We want to build a massage bed with a robot arm, for salons and small physio practices that can't find enough masseurs. We sell through dealers, who install the beds and repair them on site with hand tools, so a failed arm joint has to be replaceable there. Reckon on 200 beds a year. It's a premium product: safety and a clean look come first, but the dealer still needs his margin, so no exotic parts where plain ones do.

The client lies face down, breathes freely, and has somewhere to rest the forearms (allow 150 N) and the ankles. Clients weigh up to 200 kg and will sit on the long edge to get on and off, so the bed mustn't tip. The top should be no higher than 700 mm. The bed may take 2.3 x 1.1 m of floor, not counting the arm, and weigh 250 kg at most. Staff roll it aside, empty, to clean. The arm should treat a strip 1.3 m long and 400 mm wide, from shoulders to calves, press with up to 80 N, and move along the body at up to 250 mm/s. At 150 N it must stop. It should also carry other makers' tools of up to 5 kg, on an ISO 9409-1-50-4-M6 flange.

It runs from an ordinary 230 V, 10 A socket. The operator stands beside it with oily hands, so we want a touch screen and voice control. Client and operator must each be able to stop it at once, and nobody's leg may get crushed by anything that moves. If the power fails with the arm on somebody's back, one attendant must be able to free the client alone.

## Design

**Reaching the far shoulder**

The strip decides the layout. The arm has to stand beside the bed, because the client gets on from the other side. With a 640 mm mattress and room for a pedestal, its base axis lands 525 mm from the midline. The far edge of the strip is then 725 mm away. From a fixed base halfway along, the corners lie 650 mm further up or down, so √(725² + 650²) = 974 mm.

An arm with links of 425 and 395 mm and a 104 mm wrist offset reaches about 0.90 m with its roller upright on a back. A fixed arm of that size fails. Longer links would load shoulder and elbow more, and a gantry would put a rail on the side where people climb on. So I let the pedestal travel 630 mm along the bed. The strip's middle lies 50 mm nearer the head than the travel's, so the worst corner is now the far shoulder, 700 − 315 = 385 mm along and 725 mm across, or 821 mm.

**Two joint sizes**

Stretched level with 5 kg at the flange, the shoulder holds roughly 18 N m for the upper arm, 24 for the forearm, 33 for wrist and flange and 45 for the payload: 120 N m, on estimated link masses. A 1.6 N m frameless motor behind a strain-wave set gives 1.6 × 101 × 0.8 = 129 N m. Its 2 N m brake holds about 200 N m at the output. The upper arm tube, 85 outside and 79 inside at its bored ends, sees about 10 MPa at the joint's 157 N m peak.

One size for all six joints would be simpler. But a large joint weighs some 2.9 kg more than a small one, and three of them at 0.85 m add 73 N m to the shoulder. That is too much, so the wrist gets its own size. There, 80 N at a 104 mm lever plus 16 N of drag at 270 mm asks 12.6 N m before the hand's own weight takes some off, against the 14 N m that the reducer bears continuously.

Each size is used three times per bed, so 600 a year. That suits sand-cast A356 housings with milled bores. Flanges, shields and caps are turned from 6061, since they are round and need true fits. Power and bus run through tubes inside the hollow motor shafts, 15 mm bore in the large joints and 8 mm in the small. Every joint meets the next link at a spigot with radial screws under a silicone band, and keyed plugs lie in each housing's neck. A dealer peels the bands on both sides of a joint, undoes six or eight screws at each seam, unplugs and swaps the joint. For the elbow joint he also opens the seam at the far end of the forearm, where its leads are plugged in.

**The slide under the bed**

The cabinet is 470 mm wide, with a size 15 profile rail along each side and a 5 mm lead ball screw between them. A 0.64 N m servo gives 0.64 × 2π / 0.005 × 0.87 = 700 N, and 250 mm/s at 3,000 rpm. Accelerating 53 kg of carriage and arm at 4 m/s² takes 212 N, and spinning up rotor and screw some 700 N more, which the servo's peak of 2,000 N covers. The same servo pulling a toothed belt directly, on a 24-tooth pulley of 19.1 mm pitch radius, would give 34 N, so it would need a gearbox.

Welding bends frames, and rails don't forgive that. The base is therefore welded completely, and then the rail and screw seats are milled from one zero. The upper frame is bolted on, so no weld follows. An outrigger of 100 x 60 x 4 tube carries the pedestal through a slot in the cabinet wall, which two bellows close.

**Legs, hands and a dead mains**

The moving outrigger and pedestal carry safety edges with 30 mm of overtravel. On a stop signal the slide needs 5 mm of reaction and 250² / (2 × 4,000) = 8 mm of braking, so 13 mm. On its brake alone I estimate 16 mm. Rubber buffers stand 20 mm beyond the working travel.

There are three stop buttons: on the pedestal's back, at the head end, and in front of the client's hands. A stop strip 1.1 m long runs under the mattress edge on the operator's side.

For a power failure, a battery feeds a hold-to-run button on the pedestal by a wire of its own. It frees the base and the three wrist joints. Shoulder and elbow stay braked, since releasing them would drop the arm on the client. The attendant holds the button, tips the roller up and swings the arm away.

**What touches the client**

The roller is silicone moulded over a turned nylon core on two bearings. Its knobs lead the fork's rounded tips by 19 mm with the tool upright, to keep the fork off the skin. The fork is printed in PA12: 200 a year don't pay for a mould, and every edge can be rounded. A six-axis force sensor sits between tool and flange.

The mattress is 124 mm of moulded foam on 18 mm plywood, with a recess and a loose ring cushion for the face. Covers are PU leather, cut flat and sewn. The head end narrows, so that the arms can drop to a padded shelf below. Two 40 x 40 x 4 bearers carry that overhang. With 2,000 N above the outer edge of the shelf's hanger, each sees 1,000 N × 372 mm / 5.8 cm³ = 64 MPa. The pedestal shells and foot covers are vacuum-formed ABS, which needs only simple moulds; the cabinet is laser-cut and folded sheet.

**Putting it together**

Base and upper frame come first, then rails, screw and carriage. The electrics slide in from the foot end on one tray, and relay, contactors and terminal block are snapped onto its rail from above, before the end shells, feet and panels go on. The arm base is bolted to the column, the front shell goes over it, and the arm is built up joint by joint. The pedestal's back shell comes off alone for service. The mattress is bolted on from below before the side panels close the frame; the shelf is clamped on with a hand knob.

**Check against the brief**

- Floor: met within 2,300 x 1,100 mm: 2,070 x 992 mm over shelf and stop button, or 1,024 mm wide with a wheel trailing outward on the client's side. In use the elbow can lean about 0.2 m out behind the pedestal, so the bed can't stand against a wall there.
- Height: met, 635 of at most 700 mm.
- Mass: not shown yet. I budgeted 200 kg, and the pieces add up to about 229 kg of the 250 allowed. That is too close for an estimate, so the first bed has to be weighed before release.
- Treated strip: met for reach, 821 mm needed of 0.90 m. At the near shoulder the forearm passes close over the screen, so the clearance there is to be tested.
- 250 mm/s: met by the slide over its 630 mm. Beyond that the arm carries on, which asks about 0.25 / 0.325 = 0.77 rad/s, or 44°/s, of the base joint's 180.
- 80 N: met, with the wrist at 12.6 of 14 N m. The stop at 150 N is to be tested.
- 5 kg on the ISO flange: not shown yet. My sums allow it only over the strip, and for tools whose centre lies within 100 mm of the flange; whether that is enough has still to be asked of the buyer. On the arm's own flange such a tool would ask about 125 of 129 N m at the shoulder, but it would take the force sensor's place, and the arm would have no sensor to stop it at 150 N. The sensor therefore stays on, and the coupling under it repeats the ISO flange: the fork's shank sits in the 31.5 mm recess, and its disc covers the four M6 threads. Sensor and coupling put the tool 75 mm further out. Stretched level with the tool in line, the shoulder would have to hold 125 + 49 × 0.075 + 2.7 × 0.93 + 3.0 × 0.97 = 134 N m, which is too much. At the wrist the lever would be √(104² + 273²) = 292 mm, so 49 N × 0.292 m = 14.3 N m before the hand's own weight, of 14. With any tool that the sensor finds heavier than the roller and its fork, the controller therefore keeps the tool's centre within 821 mm of the base axis, and the tool within 10° of plumb. The shoulder then holds at most 18 + 24 + 33 + (49 + 2.7 + 3.0) × 0.821 = 120 N m. The wrist's lever is 104 × cos 10° + 273 × sin 10° = 150 mm, which asks 7.4 N m, and about 2 more for hand, sensor and coupling. That leaves only 7% of the 129, and the estimated masses have yet to be checked on the scales. If they come out higher, the shoulder needs a stronger motor.
- Forearm rest: met; with 150 N on the shelf's outer edge, the 15 mm steel tongue sees 150 × 457 / 2,210 = 31 MPa at the knob's hole, and yields at 235.
- Face and ankles: a 130 mm breathing hole and a loose bolster with two hollows; comfort to be tested.
- Screen and voice: a 15.6 inch touch monitor on a tilting arm, and a speakerphone in the pedestal; to be tested with oily hands and in a noisy salon.
- Rolling aside: provided, on four levelling casters; the push it takes is to be tested.
- Supply: met, 1,200 W / 230 V = 5.2 A of 10.
- Stops, safety edges and freeing the client: provided, to be tested with people. Leg protection stays open: the pedestal's edges are 35 mm wide on flanks 168 mm deep, so a leg toward the back can miss them. Each flank needs a second edge there.
- Joint swap on site: provided for; the time it takes is to be tested.
- Cost: not costed; parts, labour and the dealer's margin have to be priced before release.
- Tipping: met on estimate. Parked on its pads, the bed holds 229 × 9.81 × (0.263 + 0.105) = 827 N m on the side where clients get on, which is ample, and 229 × 9.81 × (0.263 − 0.105) = 355 N m toward the pedestal. There, 2,000 N on the mattress edge asks 2,000 × (0.321 − 0.263) = 116. That is a factor of 3.1, or 2.7 if the bed comes out at 200 kg. With the arm stretched away from the bed, 72 N m are lost, and the 283 left are still 2.4 times what is asked.

Tipping sets the width of the feet. With the casters 40 mm further in, the parked bed would hold only about 260 N m toward the pedestal, or 188 with the arm stretched away, and the mattress edge would ask 196. So all four casters stand as far out as the mattress's long edges still hide their covers, which end 317 mm from the midline under an edge at 321 mm. At the head end, where the mattress narrows, the covers' outer corners show by about 50 mm, and a wheel that trails outward stands 32 mm past the long edge. Whether anyone stubs a toe there is to be tested. One foot plate and one cover mould serve both ends. The foot beam reaches out too, so that a pad stands at most 117 mm beyond its end: 3,000 N on one pad bend the 12 mm plate with 3,000 × 117 / 3,430 = 102 MPa. About 20 kg of ballast on the side where clients get on would also do, but would nearly use up the mass limit, and I have not fitted any. On its wheels the bed is weaker, so it is moved empty with the arm folded. The pedestal is no seat: about 355 / 0.337 = 1,050 N on its top, just behind the arm's base, tips the parked bed. It needs a warning against sitting, which isn't in the model yet.

design.py (build123d, millimetres) builds the pieces and their assembly, and ends with product, the parts list, where each made piece names the folder of its shop programs. Its other words: bodies: what moves as one, the first standing still; joins: how the copies of a body hold; joints: a tree, each at 0 in the pose drawn; stops: copies that meet at the end of a range; couples: gears, screws, belts and cables; cables: drawn only; order: each copy with the way it comes from, and how far; show: about six seconds of the product at work; slings: cloth or cord fast to two bodies; carries: the load of its use; yearly: how many are made in a year; spec: the ratings, loads, sizes and flows of such a product; drives: what moves each axis; tools: tool points with their payload; unit: two parts of one bought reducer or screw. Part 1 of 6:

FILE: design.py
"""Massage bed with a six-axis arm on a travelling pedestal. x across the bed, y toward the head, z up."""

import functools
import math
from collections import defaultdict
from dataclasses import dataclass
from types import SimpleNamespace as Sizes

from build123d import *


# ---------------------------------------------------------------- general
LEAD_IN = 0.5
SLIP = 0.04  # play of a pilot or a bonded seat, on the diameter
SPIGOT_PLAY = 0.12
SEAL_SQUEEZE = 0.28
SEAL_LEAD = Sizes(r=0.4, length=1.1)  # the 20 degree lead-in that opens a seal's lip
SEAT = 0.01  # interference of a bearing ring
PRESS = 0.04
PITCH = {3: 0.5, 4: 0.7, 5: 0.8, 6: 1, 8: 1.25, 10: 1.5, 12: 1.75, 16: 1.5, 22: 1.5}
CLEARANCE = {3: 3.4, 4: 4.5, 5: 5.5, 6: 6.6, 8: 9, 10: 11}
WIDE_HOLE = {4: 5.5, 6: 7, 8: 10}  # takes up the scatter of a weldment
HEAD_HOLE = {4: 8, 5: 10, 6: 11, 8: 14}  # lets a cap screw's head through a tube's near wall
SUNK_HEAD = {3: 6.72, 4: 8.96}  # ISO 10642
SUNK_BY = 0.3
DOWEL_L = 12
BEARINGS = {"626": (6, 19, 6), "6800": (10, 19, 5), "6803": (17, 26, 5), "6805": (25, 37, 7)}
UP, DOWN = (0, 0, 1), (0, 0, -1)

# ---------------------------------------------------------------- cabinet and frame
CABINET_X, CABINET_Y, CABINET_R = 235, 500, 25
SKIRT_Z, DECK_Z = 28, 492
PANEL_T, PANEL_GAP = 1.5, 1.5
END_SEAM_Y, MID_SEAM_Y = 395, -77
PANEL_SCREW_YS = (-420, -370, MID_SEAM_Y - 29, MID_SEAM_Y + 29, 370, 420)
TUBE, DEEP_TUBE, TUBE_WALL, TUBE_R = 40, 60, 4, 6  # the wall is tapped M4
CASTER_H = 102  # a stock caster
BASE_Z = CASTER_H - DEEP_TUBE / 2
TOP_Z = DECK_Z - TUBE / 2
PANEL_SCREW_ZS = (86, TOP_Z)
RAIL_X = CABINET_X - PANEL_T - TUBE / 2
POST_Y = 455
FRAME_END = POST_Y + TUBE / 2
BEARER = Sizes(x=75, w=40, h=40, wall=4, r=6, head=847, foot=690, bolt_y=660)  # they carry the deck's ends, at 65 MPa with 2000 N over the hanger
CROSS_LENGTH = 2 * RAIL_X - TUBE
POST_FOOT_T = 12  # the upper frame is bolted to the base, so that no weld follows the milling of the seats
POST_LENGTH = DECK_Z - TUBE - CASTER_H - POST_FOOT_T
DECK_BOLT_YS = (-340, 0, 340)
LEG_X, FOOT_BEAM_Y = 120, 592
FOOT_FLANGE = Sizes(w=448, t=15, bolts=(320, 32))  # it leaves less than a finger's room between frame and end shell
FOOT_PLATE = Sizes(x=308, y0=568, y1=711, t=12, r=14)
LEG_LENGTH = FOOT_BEAM_Y - POST_Y - TUBE - FOOT_FLANGE.t
TAB_W, TAB_T, TAB_END = 20, 4, 9
LIP_SCREW, SKIRT_SCREW = (267, 95), (285, 54)  # x and z
FOOT_COVER = Sizes(x=317, y0=562, y1=717, neck_x=158, neck_y=502, top=119, lip=88, low=34, wall=3, r=16, edge=7, draft=1.2, slant=(580, 600), neck_z=105)
CASTER = Sizes(x=280, y=655, trail=41, wheel_d=63, wheel_w=27, pad_y=17, pad_d=46, stem=12)
LEG_NOTCH = Sizes(x=LEG_X + TUBE / 2 + 3, z=CASTER_H + 3)
VENT = Sizes(count=15, pitch=16, w=6, h=150, z=345)  # air outlet in the head end
FAR_FLANGE = 16
HEAD_LEAD = Sizes(hole=16, z=436)  # where the leads of client's stop and stop strip leave the cabinet
HEAD_STOP = Sizes(x=-160, z=415)  # the operator's stop button, at the head end's near corner
STOP_STRIP = Sizes(x=-285, w=20, t=10, length=1100)  # under the mattress's near edge, where the operator's fingers find it all along the bed
BUTTON = Sizes(thread=22, hole=22.5, deep=42, nut=7)  # 22 mm panel buttons

# ---------------------------------------------------------------- service panel
SERVICE = Sizes(x=171, z0=121, z1=436, r=10, screw_x=163, screw_z=408)
WINDOW = Sizes(x=150, z0=154, z1=395, low_x=28, low_z=134)
FAN = Sizes(z=287, size=120, holes=105, deep=25, mouth=114, guard=124, guard_t=11)  # 120 mm fan frame
PLATE = Sizes(x=-55, z=171, w=168, h=68, t=6, r=22, screws=(146, 50))
INLET_XS, NETWORK_X, SWITCH_X = (-106, -68), -33, -5  # mains and handset, network, switch
NETWORK_HOLE, SWITCH_HOLE = (15, 17), (12.9, 19.2)
SNAP_POCKET = Sizes(w=52, h=28, r=4, wall=2)  # leaves the thickness that switch and network socket snap into
BREAKER = Sizes(x=76, z=183, w=54, h=82, deep=50, nose_h=45, nose=22, screws=84)  # three 18 mm modules
STRAP = Sizes(t=2, h=35, w=100)
PANEL_STUD = Sizes(x=PLATE.x, z=196, length=12)  # the panel's earth, behind the connector plate

# ---------------------------------------------------------------- upholstery
TABLE_Z, LEATHER, BOARD_T, WRAP = 635, 1, 18, 25
MATTRESS_PLAN = ((321, -795, 135), (321, 625, 120), (192, 765, 60), (145, 1112, 95))  # x, y and corner radius
MATTRESS_EDGE, EDGE_CUT, UNDER_EDGE, SEAM_DROP = 30, 12, 5, 7  # the top rolls off on a radius whose last 12 the border cuts short
BORDER_SEAM_Y = -560  # the mattress's two border strips meet here on the far side, and at the head's tip
BUTT = 0.2  # between the two ends of a strip that is sewn into a ring
FACE = Sizes(y=930, recess=266, deep=38, hole=130, edge=4, ring_r=17)
SHELF_PLAN = ((245, 890, 130), (245, 1275, 240))
SHELF_Z, SHELF_TOP, SHELF_EDGE = 306, 380, 22
BOLSTER = Sizes(x=45, y=-343, length=540, w=188, h=120, edge=10, foot=12)
HOLLOW = Sizes(x=130, r=65, deep=20, saddle=140, seam=3, patch=(114, 60))  # the bolster's two ankle rests: each is a patch, so wide and down to that height, stitched under an opening in the cover
BOLSTER_SEAM = BOLSTER.length / 2 - BOLSTER.edge
HANGER = Sizes(y=810, top=(2 * BEARER.x + 30, 74, 8), foot=(108, 68, 12), screws=(2 * BEARER.x, 48), knob=8, dowels=-14)
KNOB = Sizes(d=50, h=13, thread=10, stud=25)
CLIENT_STOP = Sizes(w=90, h=55, deep=40, z=415, screws=74, floor=4)  # on the hanger, in front of the client's hands
TONGUE = Sizes(w=70, t=15, y0=782, y1=1130, hole_x=24, screw_ys=(950, 1110))
WASHER_T = 1.6
HANGER.z = SHELF_Z + LEATHER - WASHER_T
T_NUT = Sizes(d=7.5, h=12, flange=19, t=1.5)

# ---------------------------------------------------------------- slide
TRAVEL, CARRIAGE_Y, LEAD = 630, 224, 5
LIMIT_AT, BUFFER_AT = 2, 20  # beyond each end of the working travel: 18 of free run-out, of which the slide needs 16
PAD = Sizes(t=8, stock=10)  # rails and screw supports sit on pads, which are milled from one zero after the base's last weld
RAIL_PAD_W = 25
GUIDE = Sizes(length=860, w=15, h=28, pitch=60, count=14, block_w=34, block_l=61, holes=26, thread=5, block_y=52, z=CASTER_H + PAD.t)  # size 15 profile rail
CARRIAGE = Sizes(x=231, y=85, t=10, stock=12, z=GUIDE.z + GUIDE.h)  # its underside is faced once the outrigger is welded on
CARRIAGE_TOP = CARRIAGE.z + CARRIAGE.t
OUTRIGGER = Sizes(w=100, h=60, wall=4, r=6, x0=-115, x1=590, lead_x=500)
OUTRIGGER_Z = CARRIAGE_TOP + OUTRIGGER.h / 2
SLOT_Z = (CARRIAGE_TOP - 4, CARRIAGE_TOP + OUTRIGGER.h + 4)
BELLOWS = Sizes(w=24, h=92, folds=18, cloth=0.5, end=1.5, y=445, play=1)  # each closes to 57 and opens to 760; the travel asks 60 to 730
BELLOWS_GUIDE = Sizes(t=1.5, lip=35, foot=78, tab=(4, 23), screw=70, screw_ys=(-360, -120, 120, 360))  # heights from the slot's middle
FLOOR_Z = CASTER_H - DEEP_TUBE
DRIVE_PLATE = Sizes(x=203, y=POST_Y - 10, t=5)  # it also closes the cabinet from below
SUPPORT = Sizes(w=60, centre=25, foot=32.5, h=43, boss=34, fixed_y=-380, fixed_t=25, free_y=390, free_t=20, screws=(46, 13), pad=(70, 32))  # BK12 and BF12
BALL_SCREW = Sizes(x=60, z=FLOOR_Z + PAD.t + SUPPORT.centre, d=16, journal=12, end=10, end_l=15, length=810, nut_d=28, nut_l=42, flange=48, flange_t=10, bolts=38)  # 1605
NUT_BLOCK = Sizes(w=56, y0=5, y1=45, low=22, screws=(40, 22), shim=1)  # at a buffer, nut and block are still 10 from the supports
PULLEY = Sizes(teeth=24, pitch=5, d=37.05, w=10, flange=42, flange_t=1, hub=28, hub_l=7, flat=0.5, y=-394)  # HTD 5M
BELT = Sizes(length=350, w=9, back=1.7, rise=7.5)
BELT.span = (BELT.length - PULLEY.teeth * PULLEY.pitch) / 2
SERVO = Sizes(frame=60, length=105, bolts=70, pilot=50, shaft=11, shaft_l=30, y=PULLEY.y + 13,  # 60 mm servo face; it lies beside the screw
              x=BALL_SCREW.x - BELT.span * math.cos(math.radians(BELT.rise)), z=BALL_SCREW.z + BELT.span * math.sin(math.radians(BELT.rise)))
SERVO_BRACKET = Sizes(w=70, t=5, foot=52, screws=44, screw_y=-43, slot=14)  # the slots tension the belt
BUFFER = Sizes(d=20, h=POST_Y - TUBE / 2 - TRAVEL / 2 - BUFFER_AT - CARRIAGE.y, z=CARRIAGE.z + CARRIAGE.t / 2, thread=6, stud=18)
LIMIT = Sizes(length=32, w=20, h=8, x=BALL_SCREW.x - NUT_BLOCK.w / 2, screw_x=-11, screws=10)  # inductive, under the nut block
SAFETY_EDGE = Sizes(length=200, w=35, out=55, x=368, pedestal_x=520, pedestal_z=330)
LEAD_CLAMP = Sizes(length=52, w=12, screws=42, slot=(31, 4.4), ys=(-395, -20))
CHAIN = Sizes(x=-155, w=47, h=15, inside=(40, 10.5), r=38, pitch=20, links=24, fixed_y=40, moving_y=36, end=20, ears=58, ear_t=2, screws=24)  # energy chain
CHAIN.z = FLOOR_Z + CHAIN.h / 2
CHAIN.turn_y = (CHAIN.links * CHAIN.pitch - math.pi * CHAIN.r + CHAIN.fixed_y + CARRIAGE_Y + CHAIN.moving_y) / 2
LEAD_WINDOW = Sizes(w=46, length=60, y=-18)  # in the carriage plate

# ---------------------------------------------------------------- pedestal and screen
ARM_X, ARM_Z = 525, 850
PEDESTAL = Sizes(lip_x=447, front=475, split=621, seam=0.6, back=643, y=142, top=850, lip_z=795, low=216, wall=3, edge=14, rim=10, draft=1.1, hole=119)
COLUMN = Sizes(x=535, w=80, wall=4, r=6, z0=OUTRIGGER_Z + OUTRIGGER.h / 2, z1=803, cable=25)
ARM_PLATE = Sizes(w=116, y0=-75, y1=128, t=15, hole=50)
FORMER = Sizes(t=4, w=180, tab=30, zs=(233, 593), front_ys=(0,), back_ys=(-65, 65), screw_up=19)
BASE = Sizes(flange=150, flange_t=12, bolts=132, z=COLUMN.z1 + ARM_PLATE.t)  # four M8 on a 132 circle
SPACER = Sizes(d=14, wall=3)
STOP_Z, SIDE_HOLE_Z, LEAD_HOLE = 735, 675, (598, 100)
SLACK_LOOP = Sizes(drop=250, r=20)  # the camera's lead hangs beside the computer, and pays out through the lead hole as base and shoulder turn
RELEASE = Sizes(y=-70, z=780)  # the brake release: one hand holds it while the other swings the arm
BACK_VENT = Sizes(d=8, pitch=14, columns=9, rows=4, z=665)  # lets out the computer's heat and the voice unit's sound
COLUMN_UNITS = {"Computer": (0, 450, 130, 190, 50), "Voice unit": (0, BACK_VENT.z, 130, 50, 40)}  # on the column's back, so that their USB leads are short: y, z, then width, length and height
MOUNT = Sizes(x=528, y=108, w=64, screws=46, z=850, pivot=(117, 898), rise=34, arm_w=26, arm_h=30, stub=16, tilt=12)
SCREEN = Sizes(w=358, h=225, t=10, tilt=20, x=450, y=361, z=928, vesa=75, chin=24, bezel=5, plug_zs=(28, 50, 74), plug=20)  # VESA 75

# ---------------------------------------------------------------- electrics on the tray
TRAY = Sizes(t=2, z=250, y=473, flange=36, play=2, screws=(360, 840), hole=32, hole_y=-453, hole_xs=(-145, -75, 20))  # holes for the carriage's leads, other low voltage, and mains
RUNNER = Sizes(w=25, t=4)  # the tray slides in on two angles
PARTITION = Sizes(x=166, y=-434, t=1.5, low=122, flange=24, screw_x=120, screw_y=-420)  # keeps the mains and the falling leads from the carriage
TRAY_TOP = TRAY.z + TRAY.t
EAR, EAR_T = 14, 2
UNITS = {  # x, y, then width, length and height
    "Mains filter": (-60, -363, 50, 70, 30),
    "Supply 48 V": (-105, -156, 127, 278, 84),
    "Supply 24 V": (40, -290, 97, 159, 30),
    "Slide driver": (30, -90, 76, 118, 34),
    "Release unit": (70, 47, 90, 90, 50),
    "Arm controller": (-80, 205, 180, 245, 45),
}
DIN_RAIL = Sizes(x=140, y=-150, length=240, w=35, h=7.5, screws=220)  # EN 60715
RAIL_UNITS = {"Safety relay": ((-230,), 22.5, 100), "Contactor": ((-190, -150), 36, 65), "Terminal block": ((-95,), 60, 45)}  # places, width, height
EARTH_STUDS = ((-18, -405), (110, -405), (-110, -405))  # for the inlet and filter; for frame and service panel; for the carriage
FRAME_EARTH, CARRIAGE_EARTH = (130, -400), (-200, -20)
LUG_T, LUG_BARREL, GROMMET_LIP = 1, 15, 2
LOCK_WASHER_T = 0.5
LUG_TOP = LOCK_WASHER_T + LUG_T
PLUG = Sizes(head=2.5, deep=8, wall=1.5)
LIGHT = Sizes(length=860, w=12, t=6)

# ---------------------------------------------------------------- arm
UPPER_ARM, FOREARM, ELBOW_OFFSET = 425, 395, 40
POSE = Sizes(j1=4, j2=41, j3=100, j5=90)  # J4 keeps J5 level
RATIO = 101  # a 100:1 strain-wave set whose circular spline is the output
POST_ANGLES, SHIELD_ANGLES = (0, 120, 240), (90, 210, 330)
WINDOW_ANGLE, TUBE_ANGLE, MOTOR_ANGLE, SENSE_ANGLE = 25, 100, 180, 300  # where the leads reach the drive board
BOARD_PCB, TAIL_T, SHIELD_T, HEAD_T, BOARD_POST, POST_AF = 1.6, 5, 6, 4.5, 10, 5
STUD_RELIEF = Sizes(d=3.2, deep=1)  # in the housing, under the standoffs' studs, which run right through the end shield
RING_W, BAND_T = 2.5, 1
BAND_STRETCH = 0.08  # the bands are bought some 5% smaller, and drawn as stretched
BEARING_FLOAT = 0.3  # the rear bearing finds its own depth before it is bonded
WIRE_BUSH = Sizes(wall=0.5, length=4, collar=1)
RING_GAP = 1  # between the turning encoder ring and the brake's body
TUBE_SEAL_W = 3
BUS_HOLE = 12  # for the leads from a joint's neck to its board, and through the arm's base
BAY = Sizes(rise=0.5, edge=-8, along=-5)  # the flat in each neck on which the mated plugs lie: over the barrel, its edge, and their place on it
XT60, XT30 = Sizes(w=15.5, h=8.1, length=31, poles=7.2), Sizes(w=10.2, h=5.2, length=20, poles=5)  # in-line power pairs, mated and with their sleeves
SIGNAL_PAIR = Sizes(w=6.2, h=4.6, length=10)  # three poles at 1.25
LARGE = Sizes(
    name="Large", d=120, neck_d=114, blend=3, axis=75, shoulder=62, front=15.5, rear=140, cap=151, cap_r=5,
    ring_d=118, band_d=116, spigot_d=104, spigot=12, spigot_bore=88, seam_at=8.5, screw=4, screws=8, seam_screw=12,
    web=20, gear_d=110, spline_d=85, flex_d=62, race_d=90, spline=10, race=17, wall=51, gear_bolts=102, gear_count=12, gear_screw=30, flange_bolts=77, flange_count=16, flange_screw=16,
    seal=(100, 112, 5), seal_at=20, tube_seal=24, bearing="6805", wall_t=9, stator_d=94, stator_bore=56, stator=(65, 79), turns=3, rotor_bore=30, shield=87, shield_bolts=102, room_d=112,
    shaft_bore=19, nose_d=24, flat=1, hub=44, tube_d=18, tube_bore=15, tail_bearing="6803",
    brake_d=72, brake_t=12, brake_bolts=63, brake_screw=20, post_bolts=100, post=20, cap_post=18, encoder_d=36, wire_r=41, motor_wire=1.8, bus_wire=2.5, window=100, pair=XT60, board_d=108, pole=5, mouth=5,
)
SMALL = Sizes(
    name="Small", d=80, neck_d=75, blend=2, axis=62, shoulder=42, front=12.5, rear=102, cap=123, cap_r=9,
    ring_d=78, band_d=76, spigot_d=65, spigot=10, spigot_bore=52, seam_at=7, screw=3, screws=6, seam_screw=10,
    web=15, gear_d=70, spline_d=50, flex_d=35, race_d=54, spline=6, race=12, wall=37, gear_bolts=64, gear_count=8, gear_screw=20, flange_bolts=44, flange_count=8, flange_screw=10,
    seal=(62, 72, 4), seal_at=13.6, tube_seal=16, bearing="6803", wall_t=7, stator_d=55, stator_bore=34, stator=(47, 58), turns=2, rotor_bore=21, shield=64, shield_bolts=64, room_d=72,
    shaft_bore=12.8, nose_d=16.6, flat=0.6, hub=32, tube_d=12, tube_bore=8, tail_bearing="6800",
    brake_d=44, brake_t=10, brake_bolts=38, brake_screw=16, post_bolts=60, post=18, cap_post=15, encoder_d=24, wire_r=24.5, motor_wire=1.5, bus_wire=2, window=76, pair=XT30, board_d=68, pole=3.5, mouth=4.5,
)
for j in (LARGE, SMALL):
    j.seam = j.front - 0.5
    j.cup = j.spigot + 0.5
    j.race_at = j.web + j.spline + 1
    j.nose_at = j.web + 2.5 + TUBE_SEAL_W
    j.shield_back = j.shield + SHIELD_T
    j.shield_front = j.stator[1] + j.turns + 2
    j.brake_back = j.shield_back + j.brake_t
    j.tail = j.shield_back + j.post
    j.board = j.tail + TAIL_T + BOARD_POST
    j.lid = j.board + BOARD_PCB + j.cap_post
    j.head_r = j.encoder_d / 2 + 4.5
    j.head_angle = POST_ANGLES[2]
    j.notch_r = j.board_d / 2 - 3
    j.seal_floor = j.seal_at + j.seal[2]
    j.skirt = j.race_at - j.screw - 0.6  # the seal's land ends short of the reducer's screw heads
    j.tube_ends = (j.cup, j.tail + TAIL_T + 5)
    j.tube_terminal_r = j.tube_bore / 2 + 11
    j.window_y = round(j.notch_r * math.sin(math.radians(WINDOW_ANGLE)))
WRIST_CAP = Sizes(post=25, top=136, r=3)
WRIST_LID = SMALL.board + BOARD_PCB + WRIST_CAP.post
UPPER_TUBE = Sizes(d=85, bore=79, raw_bore=78, adapter=76, flare=42, lap=22)
FORE_TUBE = Sizes(d=75, bore=69, raw_bore=67, adapter=36, flare=26, lap=20, start=100)
UPPER_TUBE.length = UPPER_ARM - 2 * (LARGE.shoulder + UPPER_TUBE.adapter)
FORE_TUBE.length = FOREARM - SMALL.shoulder - FORE_TUBE.adapter - FORE_TUBE.start
LAP_WALL = 5
# Sections of the elbow, from its flange to the forearm: the inner and the outer point (x, z) of each circle.
ELBOW = (((57, 0), (-57, 0)), ((58, -2), (-52, -26)), ((63, -3), (-24, -59)), ((76, -3), (32, -77)), ((100, -2), (100, -78)))
ELBOW_CORE = (((44, 0), (-44, 0)), ((48, -7), (-44, -24)), ((58, -10), (-19, -53)), ((75, -10), (33, -70)), ((100, -10.5), (100, -69.5)))

# ---------------------------------------------------------------- tool; lengths run down from J6's output flange
TOOL_FLANGE = Sizes(d=76, length=36, bolts=50, recess=31.5, floor=18)  # ISO 9409-1-50-4-M6
TOOL_SOCKET = Sizes(thread=8, pitch=1, length=11, out=12, z=-10.5, angle=135, seat_d=13, seat_r=37.2)  # M8x1 to IEC 61076-2-104, on a spot face
TOOL_PORT = Sizes(r=26, angle=68, arch=16)  # the sensor's socket on a small drive board
SENSOR = Sizes(d=71, length=32, bolts=26, pilot=14, gland=9, gland_l=8, gland_z=9)
COUPLING = Sizes(d=65, length=43, bore=TOOL_FLANGE.recess, deep=34, screw_z=24, screw_angle=135, set_z=20.5, set_angle=180)
FORK = Sizes(disc=70, disc_t=12, neck=36, ball=76, drop=55, gap=44, shank=26, axle=6, cheek=71, slot=34, tip=12, taper=19, edge=4, rim=2.5)
ROLLER = Sizes(d=58, w=40, core=51, core_end=35, core_land=14, knob=4.4, rows=(-32, -16, 0, 16, 32), knobs=22)
SENSOR_Z = -TOOL_FLANGE.length
COUPLING_Z = SENSOR_Z - SENSOR.length
AXLE_PLAY, PRINT_PLAY = 0.05, 0.3
FORK_Z = COUPLING_Z - COUPLING.length
ROLLER_Z = FORK_Z - FORK.disc_t - FORK.drop
CAMERA = Sizes(length=90, size=25, y=-62, z=-26, peg=5, plug=12)
CAMERA_RING = Sizes(d=88, t=11, z=-28, pad_w=22, screws=43)
TIE_XS, UPPER_TIE_ZS, TIE_W = (106, 170), (4, 140), 7


# ================================================================ features that many pieces share
@dataclass
class Drilled:
    """A hole: where it starts, the way it runs, the drill's size, and what follows the drill."""

    at: tuple
    along: tuple
    d: float
    depth: float
    tap: float = 0
    tap_depth: float = 0
    countersink: float = 0
    ream: float = 0
    pitch: float = 0


def tapped(at, along, size, depth, through=False, fine=0):
    pitch = fine or PITCH[size]
    core = math.ceil(round((size - pitch) * 10, 3)) / 10
    return Drilled(at, along, core, depth + (4.5 if through else 3) * pitch, size, depth + 2.5 * pitch * through, pitch=pitch)


def clear(at, along, size, depth, sunk=False):
    return Drilled(at, along, CLEARANCE[size], depth + 1, countersink=round(SUNK_HEAD[size] + 2 * SUNK_BY, 1) * sunk if sunk else 0)


def polar(r, angle, z=0):
    return (r * math.cos(math.radians(angle)), r * math.sin(math.radians(angle)), z)


def spread(count, first=None):
    return [(180 / count if first is None else first) + k * 360 / count for k in range(count)]


def corners(a, b):
    return [(u * a / 2, v * b / 2) for u in (-1, 1) for v in (-1, 1)]


def outline(points, plane=Plane.XZ):
    """A closed sketch through the points; a third number rounds that corner."""
    with BuildSketch(plane) as sketch:
        twice_area = sum(a[0] * b[1] - a[1] * b[0] for a, b in zip(points, [*points[1:], points[0]]))
        Polygon(*[p[:2] for p in (points if twice_area > 0 else points[::-1])], align=None)
        for x, y, r in [p for p in points if len(p) > 2]:
            fillet(sketch.vertices().sort_by_distance((x, y, 0))[0], r)
    return sketch.sketch


def turn(profile, mode=Mode.ADD):
    """Revolves an outside and an inside line, both with z rising, about Z."""
    outside, inside = profile
    revolve(outline([*outside, *inside[::-1]]), Axis.Z, mode=mode)


def sleeve(outer, inner, z0, z1):
    return [(outer / 2, z0), (outer / 2, z1)], [(inner / 2, z0), (inner / 2, z1)]


def bush(outer, inner, z0, z1, edge=0.3):
    """A sleeve with its four edges broken."""
    return [[(r + way * edge, z0), (r, z0 + edge), (r, z1 - edge), (r + way * edge, z1)] for r, way in ((outer / 2, -1), (inner / 2, 1))]


def block(x0, x1, y0, y1, z0, z1, mode=Mode.ADD):
    with Locations(((x0 + x1) / 2, (y0 + y1) / 2, (z0 + z1) / 2)):
        Box(abs(x1 - x0), abs(y1 - y0), abs(z1 - z0), mode=mode)


def rod(d, at, along, length, mode=Mode.ADD):
    with Locations(Plane(at, z_dir=along)):
        Cylinder(d / 2, length, align=(Align.CENTER, Align.CENTER, Align.MIN), mode=mode)


def hexagon(across_flats, plane=Plane.XY):
    with BuildSketch(plane) as sketch:
        RegularPolygon(across_flats / 2, 6, major_radius=False)
    return sketch.sketch


def rounded(w, h, r, plane=Plane.XY, at=(0, 0)):
    with BuildSketch(plane) as sketch, Locations(at):
        RectangleRounded(w, h, r)
    return sketch.sketch


@functools.cache
def drill_body(d, depth, tap, tap_depth, countersink, ream):
    mouth = (tap or ream or d) / 2
    side = [(countersink / 2 + 1.2, -1.2), (mouth, countersink / 2 - mouth)] if countersink else [(mouth, -0.5)]
    side += [(mouth, tap_depth), (d / 2, tap_depth)] if tap else [(mouth, depth - 0.5), (d / 2, depth - 0.5)] if ream else []
    with BuildPart(mode=Mode.PRIVATE) as body:
        turn(([*side, (d / 2, depth)], [(0, side[0][1]), (0, depth + 0.3 * d)]))
    return body.part


def drill(holes):
    add([Plane(h.at, z_dir=h.along) * drill_body(h.d, h.depth, h.tap, h.tap_depth, h.countersink, h.ream) for h in holes], mode=Mode.SUBTRACT)


def bores(d, places, along, length):
    """Plain round holes with flat floors."""
    with Locations([Plane(at, z_dir=along) for at in places]):
        Cylinder(d / 2, length, align=(Align.CENTER, Align.CENTER, Align.MIN), mode=Mode.SUBTRACT)


def thread(size, at, along, length, male=False, fine=0):
    return {"male": male, "d": size, "pitch": fine or PITCH[size], "from": list(at), "to": list(Vector(at) + Vector(along) * length)}


def bent(line, t, radius, plane):
    """The edge view of a bent sheet: its middle line, its thickness and the inner radius of its bends."""
    sides = []
    for side in (1, -1):
        points = []
        for k, p in enumerate(line):
            a, b = (Vector(line[i + 1]) - Vector(line[i]) for i in (max(k - 1, 0), min(k, len(line) - 2)))
            m, n = (Vector(-v.Y, v.X).normalized() for v in (a, b))
            at, left = Vector(p) + (m + n) * (side * t / 2 / (1 + m.dot(n))), a.cross(b).Z
            points.append((at.X, at.Y, radius + t * (left * side < 0)) if abs(left) > 1e-6 else (at.X, at.Y))
        sides.append(points)
    return outline(sides[0] + sides[1][::-1], plane)


# ================================================================ standard parts
@functools.cache
def make_screw(standard, size, length):
    with BuildPart() as screw:
        shank = [(0.4 * size, -length), (size / 2, 0.1 * size - length)]
        if standard == "ISO4762":
            r, top, key = {3: 5.5, 4: 7, 5: 8.5, 6: 10, 8: 13}[size] / 2, size, {3: 2.5, 4: 3, 5: 4, 6: 5, 8: 6}[size]
            head = [(size / 2, 0), (r, 0), (r, 0.9 * top), (r - 0.1 * top, top)]
        elif standard == "ISO4026":
            top, key, head = 0, size / 2, [(size / 2, 0)]
        elif standard == "ISO7380":
            r, top, key = {3: 5.7, 4: 7.6, 5: 9.5, 6: 10.5}[size] / 2, 0.55 * size, {3: 2, 4: 2.5, 5: 3, 6: 4}[size]
            head = [(size / 2, 0), (r, 0), (r, 0.15 * top), (0.9 * r, 0.4 * top), (0.42 * r, top)]
        else:
            r, top, key = SUNK_HEAD[size] / 2, 0, {3: 2, 4: 2.5}[size]
            head = [(size / 2, size / 2 - r), (r, 0)]
        turn((shank + head, [(0, -length), (0, top)]))
        extrude(hexagon(key, Plane.XY.offset(top)), -0.4 * size, mode=Mode.SUBTRACT)
    return screw.part


@functools.cache
def make_bearing_ring(number, outer):
    bore, outside, width = BEARINGS[number]
    land = bore + 0.32 * (outside - bore)
    with BuildPart() as ring:
        turn(bush(outside, land + 0.5, 0, width, 0.25) if outer else bush(land, bore, 0, width, 0.25))
    return ring.part


def standoff_ends(length):
    """Length of the male end and depth of the female one."""
    return (10, 7) if length == BOARD_POST else (6, 8)


def make_standoff(length):
    male, female = standoff_ends(length)
    with BuildPart() as post:
        extrude(hexagon(POST_AF), length)
        rod(3, (0, 0, 0), DOWN, male)
        bores(3, [(0, 0, length)], DOWN, female)
    return post.part


def make_dowel():
    with BuildPart() as pin:  # ISO 2338
        rod(6, (0, 0, 0), UP, DOWEL_L)
        chamfer(pin.edges().filter_by(GeomType.CIRCLE), LEAD_IN)
    return pin.part


def make_earth_stud():
    with BuildPart() as stud:  # self-clinching, flush outside
        rod(4, (0, 0, 0), UP, PANEL_STUD.length)
    return stud.part


def make_nut():
    with BuildPart() as nut:  # ISO 4032 M4
        extrude(hexagon(7), 3.2)
        bores(4, [(0, 0, 0)], UP, 3.2)
    return nut.part


def make_t_nut():
    with BuildPart() as nut:
        turn(([(T_NUT.d / 2, -T_NUT.h), (T_NUT.d / 2, -T_NUT.t), (T_NUT.flange / 2, -T_NUT.t), (T_NUT.flange / 2, 0)], [(3, -T_NUT.h), (3, 0)]))
    return nut.part


# ================================================================ joint modules, built about Z with the neck toward +x
def neck(j):
    """The frame of a housing's side spigot: z points out of it."""
    return Location(Plane((j.shoulder, 0, j.axis), x_dir=(0, 0, 1), z_dir=(1, 0, 0)))


def bay(j):
    """The frame on the flat in a housing's neck: z points out of it, and x along the barrel."""
    return neck(j) * Pos(0, 0, j.d / 2 + BAY.rise - j.shoulder)


def spigot_line(j):
    r = (j.spigot_d - SPIGOT_PLAY) / 2
    return [(r, 0), (r, j.spigot - LEAD_IN), (r - LEAD_IN, j.spigot)]


def spigot_holes(j, frame=Location()):
    plane = Plane(frame)
    wall = (j.spigot_d - j.spigot_bore) / 2
    return [tapped(tuple(plane.from_local_coords(polar(j.spigot_d / 2, a, j.seam_at))), tuple(plane.from_local_coords(polar(-1, a)) - plane.origin), j.screw, wall, True) for a in spread(j.screws)]


def cup_lines(j):
    """The bright ring, the band's seat, and the bore that takes a spigot."""
    r = j.spigot_d / 2
    outside = [(j.ring_d / 2 - LEAD_IN, 0), (j.ring_d / 2, LEAD_IN), (j.ring_d / 2, RING_W), (j.band_d / 2, RING_W), (j.band_d / 2, j.seam)]
    return outside, [(r + LEAD_IN, 0), (r, LEAD_IN), (r, j.cup)]


def cup_holes(j):
    return [clear(polar(j.band_d / 2, a, j.seam_at), polar(-1, a), j.screw, (j.band_d - j.spigot_d) / 2, True) for a in spread(j.screws)]


def housing_bore(j):
    """The machined inside of a housing, from the front to the rear."""
    _, seat, width = BEARINGS[j.bearing]
    gear, seat, stator, back = (j.gear_d + SLIP) / 2, (seat - SEAT) / 2, (j.stator_d + SLIP) / 2, j.wall + j.wall_t
    lip, turns, seal = seat - 1.5, j.stator_d / 2 - 1, j.seal[1] / 2
    return [(seal + LEAD_IN, j.front), (seal, j.front + LEAD_IN), (seal, j.seal_floor), (gear, j.seal_floor),
            (gear, j.wall), (lip, j.wall), (lip, back - width), (seat, back - width),
            (seat, back - LEAD_IN), (seat + LEAD_IN, back), (turns, back), (turns, j.stator[0]), (stator, j.stator[0]), (stator, j.shield - LEAD_IN), (stator + LEAD_IN, j.shield),
            (j.room_d / 2, j.shield), (j.room_d / 2, j.rear - LEAD_IN), (j.room_d / 2 + LEAD_IN, j.rear)]


def housing_holes(j):
    holes = [tapped(polar(j.gear_bolts / 2, a, j.wall), UP, j.screw, j.race_at + j.gear_screw - j.wall + 1.5) for a in spread(j.gear_count)]
    holes += [tapped(polar(j.shield_bolts / 2, a, j.shield), DOWN, 3, 7.5) for a in SHIELD_ANGLES]
    holes += [Drilled(polar(j.post_bolts / 2, a, j.shield), DOWN, STUD_RELIEF.d, STUD_RELIEF.deep) for a in POST_ANGLES]
    return holes + spigot_holes(j, neck(j))


def housing_skin(j, stock=0):
    """Barrel and neck with their blend, cut square at the three faces; stock leaves metal on those faces."""
    with BuildPart() as skin:
        rod(j.d, (0, 0, -20), UP, j.rear + 50)
        with Locations(Plane((0, 0, j.axis), x_dir=(0, 0, 1), z_dir=(1, 0, 0))):
            Cylinder(j.neck_d / 2, j.d, align=(Align.CENTER, Align.CENTER, Align.MIN))
        fillet([e for e in skin.edges() if e.geom_type not in (GeomType.CIRCLE, GeomType.LINE)], j.blend)
        block(-j.d, j.shoulder + stock, -j.d, j.d, j.front - stock, j.rear + stock, Mode.INTERSECT)
    return skin.part


def neck_pocket(j, past=0):
    with BuildPart() as pocket:
        rod(j.spigot_bore, (0, 0, j.axis), (1, 0, 0), j.shoulder + j.spigot + past)
        rod(j.d, (0, 0, 0), UP, j.rear, Mode.SUBTRACT)
        block(0, j.d / 2 + BAY.rise, BAY.edge, j.d, 0, j.rear, Mode.SUBTRACT)
    return pocket.part


def spigot(j):
    with BuildPart() as part:
        turn((spigot_line(j), [(0, 0), (0, j.spigot)]))
    return part.part


def housing(j):
    skin, pocket, side = housing_skin(j), neck_pocket(j, 1), spigot(j)
    with BuildPart() as part:
        add([skin, neck(j) * side])
        turn((housing_bore(j), [(0, j.front), (0, j.rear)]), Mode.SUBTRACT)
        add(pocket, mode=Mode.SUBTRACT)
        rod(BUS_HOLE, (j.room_d / 4, j.window_y, j.window), (1, 0, 0), j.d / 2 - j.room_d / 4 + 1, Mode.SUBTRACT)
        drill(housing_holes(j))
    return part.part


def output_flange_profile(j):
    """Its skirt centres it on the circular spline, and is the land of the joint's seal."""
    outside, inside = cup_lines(j)
    collar, land, pilot, bore = j.seal[1] / 2 - 0.5, j.seal[0] / 2, (j.spline_d + SLIP) / 2, BEARINGS[j.tail_bearing][0] / 2
    outside += [(collar, j.seam), (collar, j.seal_at - 0.5), (land, j.seal_at - 0.5), (land, j.skirt - SEAL_LEAD.length), (land - SEAL_LEAD.r, j.skirt)]
    return outside, inside + [(bore + 0.3, j.cup), (bore, j.cup + 0.3), (bore, j.web - 0.3), (bore + 0.3, j.web), (pilot, j.web), (pilot, j.skirt - LEAD_IN), (pilot + LEAD_IN, j.skirt)]


def output_flange_holes(j):
    return cup_holes(j) + [clear(polar(j.flange_bolts / 2, a, j.cup), UP, j.screw, j.web - j.cup) for a in spread(j.flange_count, 0)]


def output_flange(j):
    with BuildPart() as part:
        turn(output_flange_profile(j))
        drill(output_flange_holes(j))
    return part.part


def cable_tube_profile(j):
    bore, r = BEARINGS[j.tail_bearing][0] / 2, j.tube_d / 2
    nose, tail, (start, end) = bore - SLIP / 2, bore + SEAT / 2, j.tube_ends
    lead_in = [(r, j.tail - SEAL_LEAD.length), (r - SEAL_LEAD.r, j.tail)] if j is SMALL else [(r, j.tail - 1.4)]  # the large tube's whole step is a 20 degree cone
    outside = [(nose - 0.3, start), (nose, start + 0.3), (nose, j.web), (r, j.web), *lead_in, (tail, j.tail), (tail, end - 0.3), (tail - 0.3, end)]
    return outside, [(j.tube_bore / 2, start), (j.tube_bore / 2, end)]


def cable_tube(j):
    with BuildPart() as part:
        turn(cable_tube_profile(j))
    return part.part


def rotor_shaft_profile(j):
    bore, outer, width = BEARINGS[j.bearing]
    nose, seat, land, rotor = (j.nose_d - SLIP) / 2, (bore + SEAT) / 2, bore / 2 + 0.14 * (outer - bore), (j.rotor_bore - SLIP) / 2
    start, front, rear, end, (s0, s1) = j.nose_at, j.wall + j.wall_t, j.shield_front, j.tail - 1, j.stator
    outside = [(nose - 0.3, start), (nose, start + 0.3), (nose, j.hub), (seat, j.hub), (seat, front), (land, front), (land, s0 - 1.5), (rotor - LEAD_IN, s0 - 1.5), (rotor, s0 - 1),
               (rotor, s1), (rotor + 1.5, s1), (rotor + 1.5, s1 + 2), (land, s1 + 2), (land, rear), (seat, rear), (seat, rear + width + 1), (nose, rear + width + 1), (nose, end - 0.3), (nose - 0.3, end)]
    return outside, [(j.shaft_bore / 2, start), (j.shaft_bore / 2, end)]


def shaft_flats(j):
    """From and to, for the flats that drive the wave generator and the brake; the brake's hub stops on the end of its flat."""
    return (j.nose_at - 1, j.hub - 1), (j.shield_back + 1, j.tail)


def rotor_shaft(j):
    with BuildPart() as part:
        turn(rotor_shaft_profile(j))
        for z0, z1 in shaft_flats(j):
            block(j.nose_d / 2 - j.flat, j.nose_d, -j.nose_d, j.nose_d, z0, z1, Mode.SUBTRACT)
    return part.part


def end_shield_profile(j):
    _, outer, width = BEARINGS[j.bearing]
    pilot, rim, seat, floor = j.stator_d / 2, j.room_d / 2 - 0.3, (outer + SLIP) / 2, j.shield_front + width + BEARING_FLOAT
    outside = [(pilot - LEAD_IN, j.shield_front), (pilot, j.shield_front + LEAD_IN), (pilot, j.shield), (rim, j.shield), (rim, j.shield_back - LEAD_IN), (rim - LEAD_IN, j.shield_back)]
    return outside, [(seat + LEAD_IN, j.shield_front), (seat, j.shield_front + LEAD_IN), (seat, floor), (seat - 1.5, floor), (seat - 1.5, j.shield_back)]


def end_shield_holes(j):
    thick = j.shield_back - j.shield_front
    holes = [clear(polar(j.shield_bolts / 2, a, j.shield_back), DOWN, 3, SHIELD_T) for a in SHIELD_ANGLES]
    holes += [tapped(polar(r / 2, a, j.shield_back), DOWN, 3, thick, True) for r in (j.post_bolts, j.brake_bolts) for a in POST_ANGLES]
    way = math.ceil(3.3 * j.motor_wire)
    return holes + [Drilled(polar(j.wire_r, MOTOR_ANGLE, j.shield_back), DOWN, way, thick + 1, countersink=way + 1.5)]


def end_shield(j):
    with BuildPart() as part:
        turn(end_shield_profile(j))
        drill(end_shield_holes(j))
    return part.part


def tail_plate_outline(j):
    """A hub with an arm to each standoff; the wires pass between the arms."""
    hub, points = BEARINGS[j.tail_bearing][1] / 2 + 4, []
    for a in POST_ANGLES:
        for u, v, r in ((j.post_bolts / 2 + 4.8, -7, 5), (j.post_bolts / 2 + 4.8, 7, 5)):
            points.append((*polar(math.hypot(u, v), a + math.degrees(math.atan2(v, u)))[:2], r))
        points += [(*polar(hub + 1.5, a + turn_by)[:2], 3) for turn_by in (35, 85)]
    return points


def head_screws(j):
    return [polar(j.head_r, j.head_angle + side * math.degrees(3.2 / j.head_r)) for side in (-1, 1)]


def tail_plate_holes(j):
    places = [polar(j.post_bolts / 2, a) for a in POST_ANGLES] + head_screws(j)
    return [clear((x, y, TAIL_T), DOWN, 3, TAIL_T) for x, y, _ in places]


def tail_plate(j):
    with BuildPart() as part:
        extrude(outline(tail_plate_outline(j), Plane.XY), TAIL_T)
        bores(BEARINGS[j.tail_bearing][1] - SEAT, [(0, 0, 0)], UP, TAIL_T)
        drill(tail_plate_holes(j))
    return part.part


def cap_pilot(j):
    pilot = j.room_d / 2 - 0.05
    return [(pilot - LEAD_IN, j.rear - 2.5), (pilot, j.rear - 2), (pilot, j.rear), (j.d / 2 - LEAD_IN, j.rear), (j.d / 2, j.rear + LEAD_IN)]


def cap_profile(j):
    inner = j.board_d / 2 + 0.4
    return cap_pilot(j) + [(j.d / 2, j.cap, j.cap_r)], [(inner, j.rear - 2.5), (inner, j.lid), (0, j.lid), (0, j.cap)]


def cap_holes(j, top=None, under=None):
    return [clear(polar(j.post_bolts / 2, a, top or j.cap), DOWN, 3, (top or j.cap) - (under or j.lid), True) for a in POST_ANGLES]


def cap(j):
    with BuildPart() as part:
        turn(cap_profile(j))
        drill(cap_holes(j))
    return part.part


def wrist_sleeve_profile():
    inner = SMALL.board_d / 2 + 0.4
    return cap_pilot(SMALL) + [(SMALL.d / 2, WRIST_LID)], [(inner, SMALL.rear - 2.5), (inner, WRIST_LID - 0.3), (inner + 0.3, WRIST_LID)]


def make_wrist_sleeve():
    with BuildPart() as part:
        turn(wrist_sleeve_profile())
    return part.part


def wrist_lid_profile():
    pilot, r = SMALL.board_d / 2 + 0.35, SMALL.d / 2 - 0.5
    outside = [(pilot - 0.3, WRIST_LID - 2), (pilot, WRIST_LID - 1.7), (pilot, WRIST_LID), (r, WRIST_LID), (r, WRIST_CAP.top, WRIST_CAP.r)]
    return outside, [(pilot - 1.2, WRIST_LID - 2), (pilot - 1.2, WRIST_LID), (0, WRIST_LID), (0, WRIST_CAP.top)]


def make_wrist_lid():
    with BuildPart() as part:
        turn(wrist_lid_profile())
        drill(cap_holes(SMALL, WRIST_CAP.top, WRIST_LID))
    return part.part


def board_notches(j):
    """Angle, and the middle and radius of the round notch by which wires reach the terminals."""
    return [(a, j.board_d / 2 - 1.5, 5.5) for a in (WINDOW_ANGLE, MOTOR_ANGLE, SENSE_ANGLE)]


def drive_board(j):
    with BuildPart() as part:
        turn(sleeve(j.board_d, j.tube_bore + 1, 0, BOARD_PCB))
        bores(3.2, [polar(j.post_bolts / 2, a) for a in POST_ANGLES], UP, BOARD_PCB)
        for a, at, r in board_notches(j):
            bores(2 * r, [polar(at, a)], UP, BOARD_PCB)
    return part.part


# ---------------------------------------------------------------- the bought parts of a joint
def flatted_bore(j, z0, z1):
    with BuildSketch(Plane.XY.offset(z0)) as hole:
        Circle(j.nose_d / 2)
        with Locations((j.nose_d - j.flat + SLIP / 2, 0)):
            Rectangle(j.nose_d, j.nose_d, mode=Mode.SUBTRACT)
    extrude(hole.sketch, z1 - z0, mode=Mode.SUBTRACT)


def circular_spline(j):
    with BuildPart() as part:
        turn(bush(j.spline_d, j.flex_d + 1, j.web, j.web + j.spline))
        bores(j.screw, [polar(j.flange_bolts / 2, a, j.web) for a in spread(j.flange_count, 0)], UP, j.spline)
    return part.part


def inner_race(j):
    middle, r = j.race_at + j.race / 2, j.race_d / 2
    with BuildPart() as part:
        turn(([(r, j.race_at - 1), (r, middle - 3), (r + 2.9, middle), (r, middle + 3), (r, j.race_at + j.race - 1)], [(j.flex_d / 2 + 2, j.race_at - 1), (j.flex_d / 2 + 2, j.race_at + j.race - 1)]))
    return part.part


def outer_race(j):
    middle, r, end = j.race_at + j.race / 2, j.race_d / 2 + 0.03, j.race_at + j.race
    with BuildPart() as part:
        turn(([(j.gear_d / 2, j.race_at), (j.gear_d / 2, end)], [(r, j.race_at), (r, middle - 3), (r + 2.9, middle), (r, middle + 3), (r, end)]))
        bores(CLEARANCE[j.screw], [polar(j.gear_bolts / 2, a, j.race_at) for a in spread(j.gear_count)], UP, j.race)
    return part.part


def flexspline(j):
    r, start, end = j.flex_d / 2, j.web + 2, j.race_at + j.race
    with BuildPart() as part:
        turn(([(r + 0.4, start), (r + 0.4, start + j.spline - 2), (r, start + j.spline - 2), (r, end + 0.5), (j.race_d / 2 + 1, end + 0.5), (j.race_d / 2 + 1, end), (j.gear_d / 2, end), (j.gear_d / 2, j.wall)],
              [(r - 0.6, start), (r - 0.6, end + 1.1), (j.race_d / 2 + 1, end + 1.1), (j.race_d / 2 + 1, j.wall)]))
        bores(CLEARANCE[j.screw], [polar(j.gear_bolts / 2, a, end) for a in spread(j.gear_count)], UP, j.wall - end)
    return part.part


def wave_generator(j):
    r, hub, start, end = j.flex_d / 2 - 0.65, j.nose_d / 2 + 4, j.web + 2, j.web + j.spline
    with BuildPart() as part:
        turn(([(r, start), (r, end), (hub, end), (hub, j.hub)], [(0, start), (0, j.hub)]))
        flatted_bore(j, j.nose_at, j.hub)
        bores(j.tube_seal, [(0, 0, start)], UP, j.nose_at - start)
        bores(j.nose_d + 0.2, [(0, 0, j.hub - 1.5)], UP, 2)
    return part.part


def stator(j):
    (s0, s1), r, bore = j.stator, j.stator_d / 2, j.stator_bore / 2
    with BuildPart() as part:
        turn(([(r - 1.5, s0 - j.turns), (r - 1.5, s0), (r, s0), (r, s1), (r - 1.5, s1), (r - 1.5, s1 + j.turns)],
              [(bore + 1.5, s0 - j.turns), (bore + 1.5, s0), (bore, s0), (bore, s1), (bore + 1.5, s1), (bore + 1.5, s1 + j.turns)]))
    return part.part


def rotor(j):
    with BuildPart() as part:
        turn(bush(j.stator_bore - 1, j.rotor_bore, j.stator[0] - 1, j.stator[1]))
    return part.part


def brake(j):
    z, r, disc = j.shield_back, j.nose_d / 2 + 3.3, j.brake_bolts / 2 - 2.6
    with BuildPart() as part:
        turn(([(j.brake_d / 2, z), (j.brake_d / 2, j.brake_back)], [(r, z), (r, j.brake_back - 4.2), (disc, j.brake_back - 4.2), (disc, j.brake_back - 1.8), (r, j.brake_back - 1.8), (r, j.brake_back)]))
        bores(CLEARANCE[3], [polar(j.brake_bolts / 2, a, z) for a in POST_ANGLES], UP, j.brake_t)
    return part.part


def brake_disc(j):
    """Its hub stands proud of the brake and spaces the encoder ring; the disc floats on the hub"""
    z, end, r, disc = j.shield_back + 1, j.brake_back + RING_GAP, j.nose_d / 2 + 2.8, j.brake_bolts / 2 - 3
    with BuildPart() as part:
        turn(([(r, z), (r, j.brake_back - 4), (disc, j.brake_back - 4), (disc, j.brake_back - 2), (r, j.brake_back - 2), (r, end)], [(0, z), (0, end)]))
        flatted_bore(j, z, end)
    return part.part


def motor_ring(j):
    with BuildPart() as part:
        turn(sleeve(j.encoder_d, j.nose_d, j.brake_back + RING_GAP, j.tail - 1))
    return part.part


def output_ring(j):
    bore, z = BEARINGS[j.tail_bearing][0] + SEAT + SLIP, j.tail + TAIL_T
    with BuildPart() as part:
        turn(([(bore / 2 + 1.2, z), (bore / 2 + 1.2, z + 1), (j.encoder_d / 2, z + 1), (j.encoder_d / 2, z + 4.5)], [(bore / 2, z), (bore / 2, z + 4.5)]))
    return part.part


def read_head(j, hole):
    with BuildPart() as part:
        with Locations(Rot(0, 0, j.head_angle)):
            block(j.encoder_d / 2 + 0.6, j.head_r + 3.4, -7, 7, 0, HEAD_T)
        bores(hole, head_screws(j), UP, HEAD_T)
    return part.part

def shaft_seal(j):
    """Pressed into the housing against its shoulder; the lip faces the grease, and runs on the output flange's skirt."""
    shaft, outer, width = j.seal
    with BuildPart() as part:
        turn(([(outer / 2 + PRESS, j.seal_at), (outer / 2 + PRESS, j.seal_floor)], [(shaft / 2 + 0.8, j.seal_at), (shaft / 2 - SEAL_SQUEEZE, j.seal_at + 0.6 * width), (shaft / 2 + 0.8, j.seal_floor)]))
    return part.part


def tube_seal(j):
    """Sits in the wave generator and runs on the cable tube: with the sealed front bearing it keeps the grease from brake, encoders and board."""
    with BuildPart() as part:
        turn(sleeve(j.tube_seal + 2 * PRESS, j.tube_d - 2 * SEAL_SQUEEZE, j.web + 2, j.web + 2 + TUBE_SEAL_W))
    return part.part


def keyed_nose(pair, more, mode):
    """The socket's nose, or the room for it in the plug's shroud; its two bevels let it in one way only."""
    y, low, high, bevel = pair.w / 2 - 0.7 + more, 0.7 - more, pair.h - 0.7 + more, pair.h / 4
    extrude(outline([(-y, low), (y - bevel, low), (y, low + bevel), (y, high - bevel), (y - bevel, high), (-y, high)], Plane.YZ), pair.length / 4, dir=(-1, 0, 0), mode=mode)


def inline_socket(pair):
    """The live half of a pair, which lies on z = 0 and parts at x = 0."""
    with BuildPart() as socket:
        block(0, pair.length / 2, -pair.w / 2, pair.w / 2, 0, pair.h)
        keyed_nose(pair, PRESS / 2, Mode.ADD)
    return socket.part


def inline_plug(pair):
    with BuildPart() as plug:
        block(-pair.length / 2, 0, -pair.w / 2, pair.w / 2, 0, pair.h)
        keyed_nose(pair, 0, Mode.SUBTRACT)
    return plug.part


def seam_band(j):
    with BuildPart() as part:
        turn(sleeve(j.band_d + 2 * BAND_T - BAND_STRETCH, j.band_d - BAND_STRETCH, RING_W, j.seam))
    return part.part


def wire_bush(j):
    """Lines a mouth of the cable tube, where the wires twist."""
    b, r = WIRE_BUSH, j.tube_bore / 2
    with BuildPart() as part:
        turn(([(r + PRESS / 2, -b.length), (r + PRESS / 2, 0), (r + 0.75, 0), (r + 0.75, b.collar)], [(r - b.wall, -b.length), (r - b.wall, b.collar - b.wall), (r, b.collar)]))
    return part.part


def make_large_housing(): return housing(LARGE)
def make_small_housing(): return housing(SMALL)
def make_large_output_flange(): return output_flange(LARGE)
def make_small_output_flange(): return output_flange(SMALL)
def make_large_cable_tube(): return cable_tube(LARGE)
def make_small_cable_tube(): return cable_tube(SMALL)
def make_large_rotor_shaft(): return rotor_shaft(LARGE)
def make_small_rotor_shaft(): return rotor_shaft(SMALL)
def make_large_end_shield(): return end_shield(LARGE)
def make_small_end_shield(): return end_shield(SMALL)
def make_large_tail_plate(): return tail_plate(LARGE)
def make_small_tail_plate(): return tail_plate(SMALL)
def make_large_cap(): return cap(LARGE)
def make_small_cap(): return cap(SMALL)
def make_large_drive_board(): return drive_board(LARGE)
def make_small_drive_board(): return drive_board(SMALL)


# ================================================================ links
BASE_FLOOR = BASE.z - ARM_Z + 8


def arm_base_profile():
    low, j = BASE.z - ARM_Z, LARGE
    outside = [(ARM_PLATE.hole / 2 - 0.6, low - 3), (ARM_PLATE.hole / 2 - 0.1, low - 2.5), (ARM_PLATE.hole / 2 - 0.1, low), (BASE.flange / 2, low), (BASE.flange / 2, low + BASE.flange_t),
               (j.band_d / 2, low + BASE.flange_t), (j.band_d / 2, 0), *spigot_line(j)]
    return outside, [(BUS_HOLE / 2, low - 3), (BUS_HOLE / 2, BASE_FLOOR), (j.spigot_bore / 2, BASE_FLOOR), (j.spigot_bore / 2, j.spigot)]


def arm_base_holes():
    return spigot_holes(LARGE) + [clear(polar(BASE.bolts / 2, a, BASE.z - ARM_Z + BASE.flange_t), DOWN, 8, BASE.flange_t) for a in spread(4)]


def make_arm_base():
    with BuildPart() as part:
        turn(arm_base_profile())
        block(-ARM_PLATE.w / 2 - 0.5, -BASE.flange, -BASE.flange, BASE.flange, -100, 0, Mode.SUBTRACT)  # the flat lets the pedestal shell pass
        drill(arm_base_holes())
    return part.part


def adapter_profile(j, tube):
    outside, inside = cup_lines(j)
    lap, end, bore = (tube.bore - 0.1) / 2, tube.adapter + tube.lap, tube.bore / 2 - LAP_WALL
    if j is LARGE:
        outside += [(j.band_d / 2, j.seam + 4, 4), (tube.d / 2, tube.flare, 25)]
        inside += [(j.spigot_d / 2 - 3, j.cup), (j.spigot_d / 2 - 3, j.seam + 4), (bore + 3, tube.flare - 2), (bore + 3, tube.adapter - 8), (bore, tube.adapter - 5)]
    else:
        outside += [(j.band_d / 2, tube.flare), (tube.d / 2, tube.flare + 4)]
        inside += [(bore, j.cup)]
    return outside + [(tube.d / 2, tube.adapter), (lap, tube.adapter), (lap, end - 1), (lap - 1, end)], inside + [(bore, end)]


def lap_holes(tube, at, along):
    """A screw clocks each bonded lap."""
    return [tapped(tuple(Vector(at) + Vector(way) * (tube.bore / 2)), tuple(-Vector(way)), 3, LAP_WALL, True) for way in (along, tuple(-Vector(along)))]


def adapter_holes(j, tube):
    return cup_holes(j) + lap_holes(tube, (0, 0, tube.adapter + tube.lap / 2), (0, 1, 0))


def adapter(j, tube):
    with BuildPart() as part:
        turn(adapter_profile(j, tube))
        drill(adapter_holes(j, tube))
    return part.part


def link_tube_profile(tube):
    r, bore = tube.d / 2, tube.bore / 2
    ends = [(r - 0.3, 0), (r, 0.3)], [(bore + LEAD_IN, 0), (bore, LEAD_IN), (bore, tube.lap + 1), (tube.raw_bore / 2, tube.lap + 2)]
    return [end + [(x, tube.length - z) for x, z in end[::-1]] for end in ends]


def link_tube_holes(tube):
    return [clear((0, tube.d / 2, z), (0, -1, 0), 3, (tube.d - tube.bore) / 2, True) for z in (tube.lap / 2, tube.length - tube.lap / 2)]


def link_tube(tube):
    with BuildPart() as part:
        turn(link_tube_profile(tube))
        drill(link_tube_holes(tube))
    return part.part


def make_upper_arm_adapter(): return adapter(LARGE, UPPER_TUBE)
def make_forearm_adapter(): return adapter(SMALL, FORE_TUBE)
def make_upper_arm_tube(): return link_tube(UPPER_TUBE)
def make_forearm_tube(): return link_tube(FORE_TUBE)


def horn(sections):
    with BuildPart() as part:
        for (x0, z0), (x1, z1) in sections:
            across = Vector(x0 - x1, 0, z0 - z1)
            with BuildSketch(Plane(((x0 + x1) / 2, 0, (z0 + z1) / 2), x_dir=across, z_dir=across.cross(Vector(0, -1, 0)))):
                Circle(across.length / 2)
        loft()
    return part.part


ELBOW_END = Plane((FORE_TUBE.start, 0, -ELBOW_OFFSET), x_dir=(0, 0, 1), z_dir=(1, 0, 0))
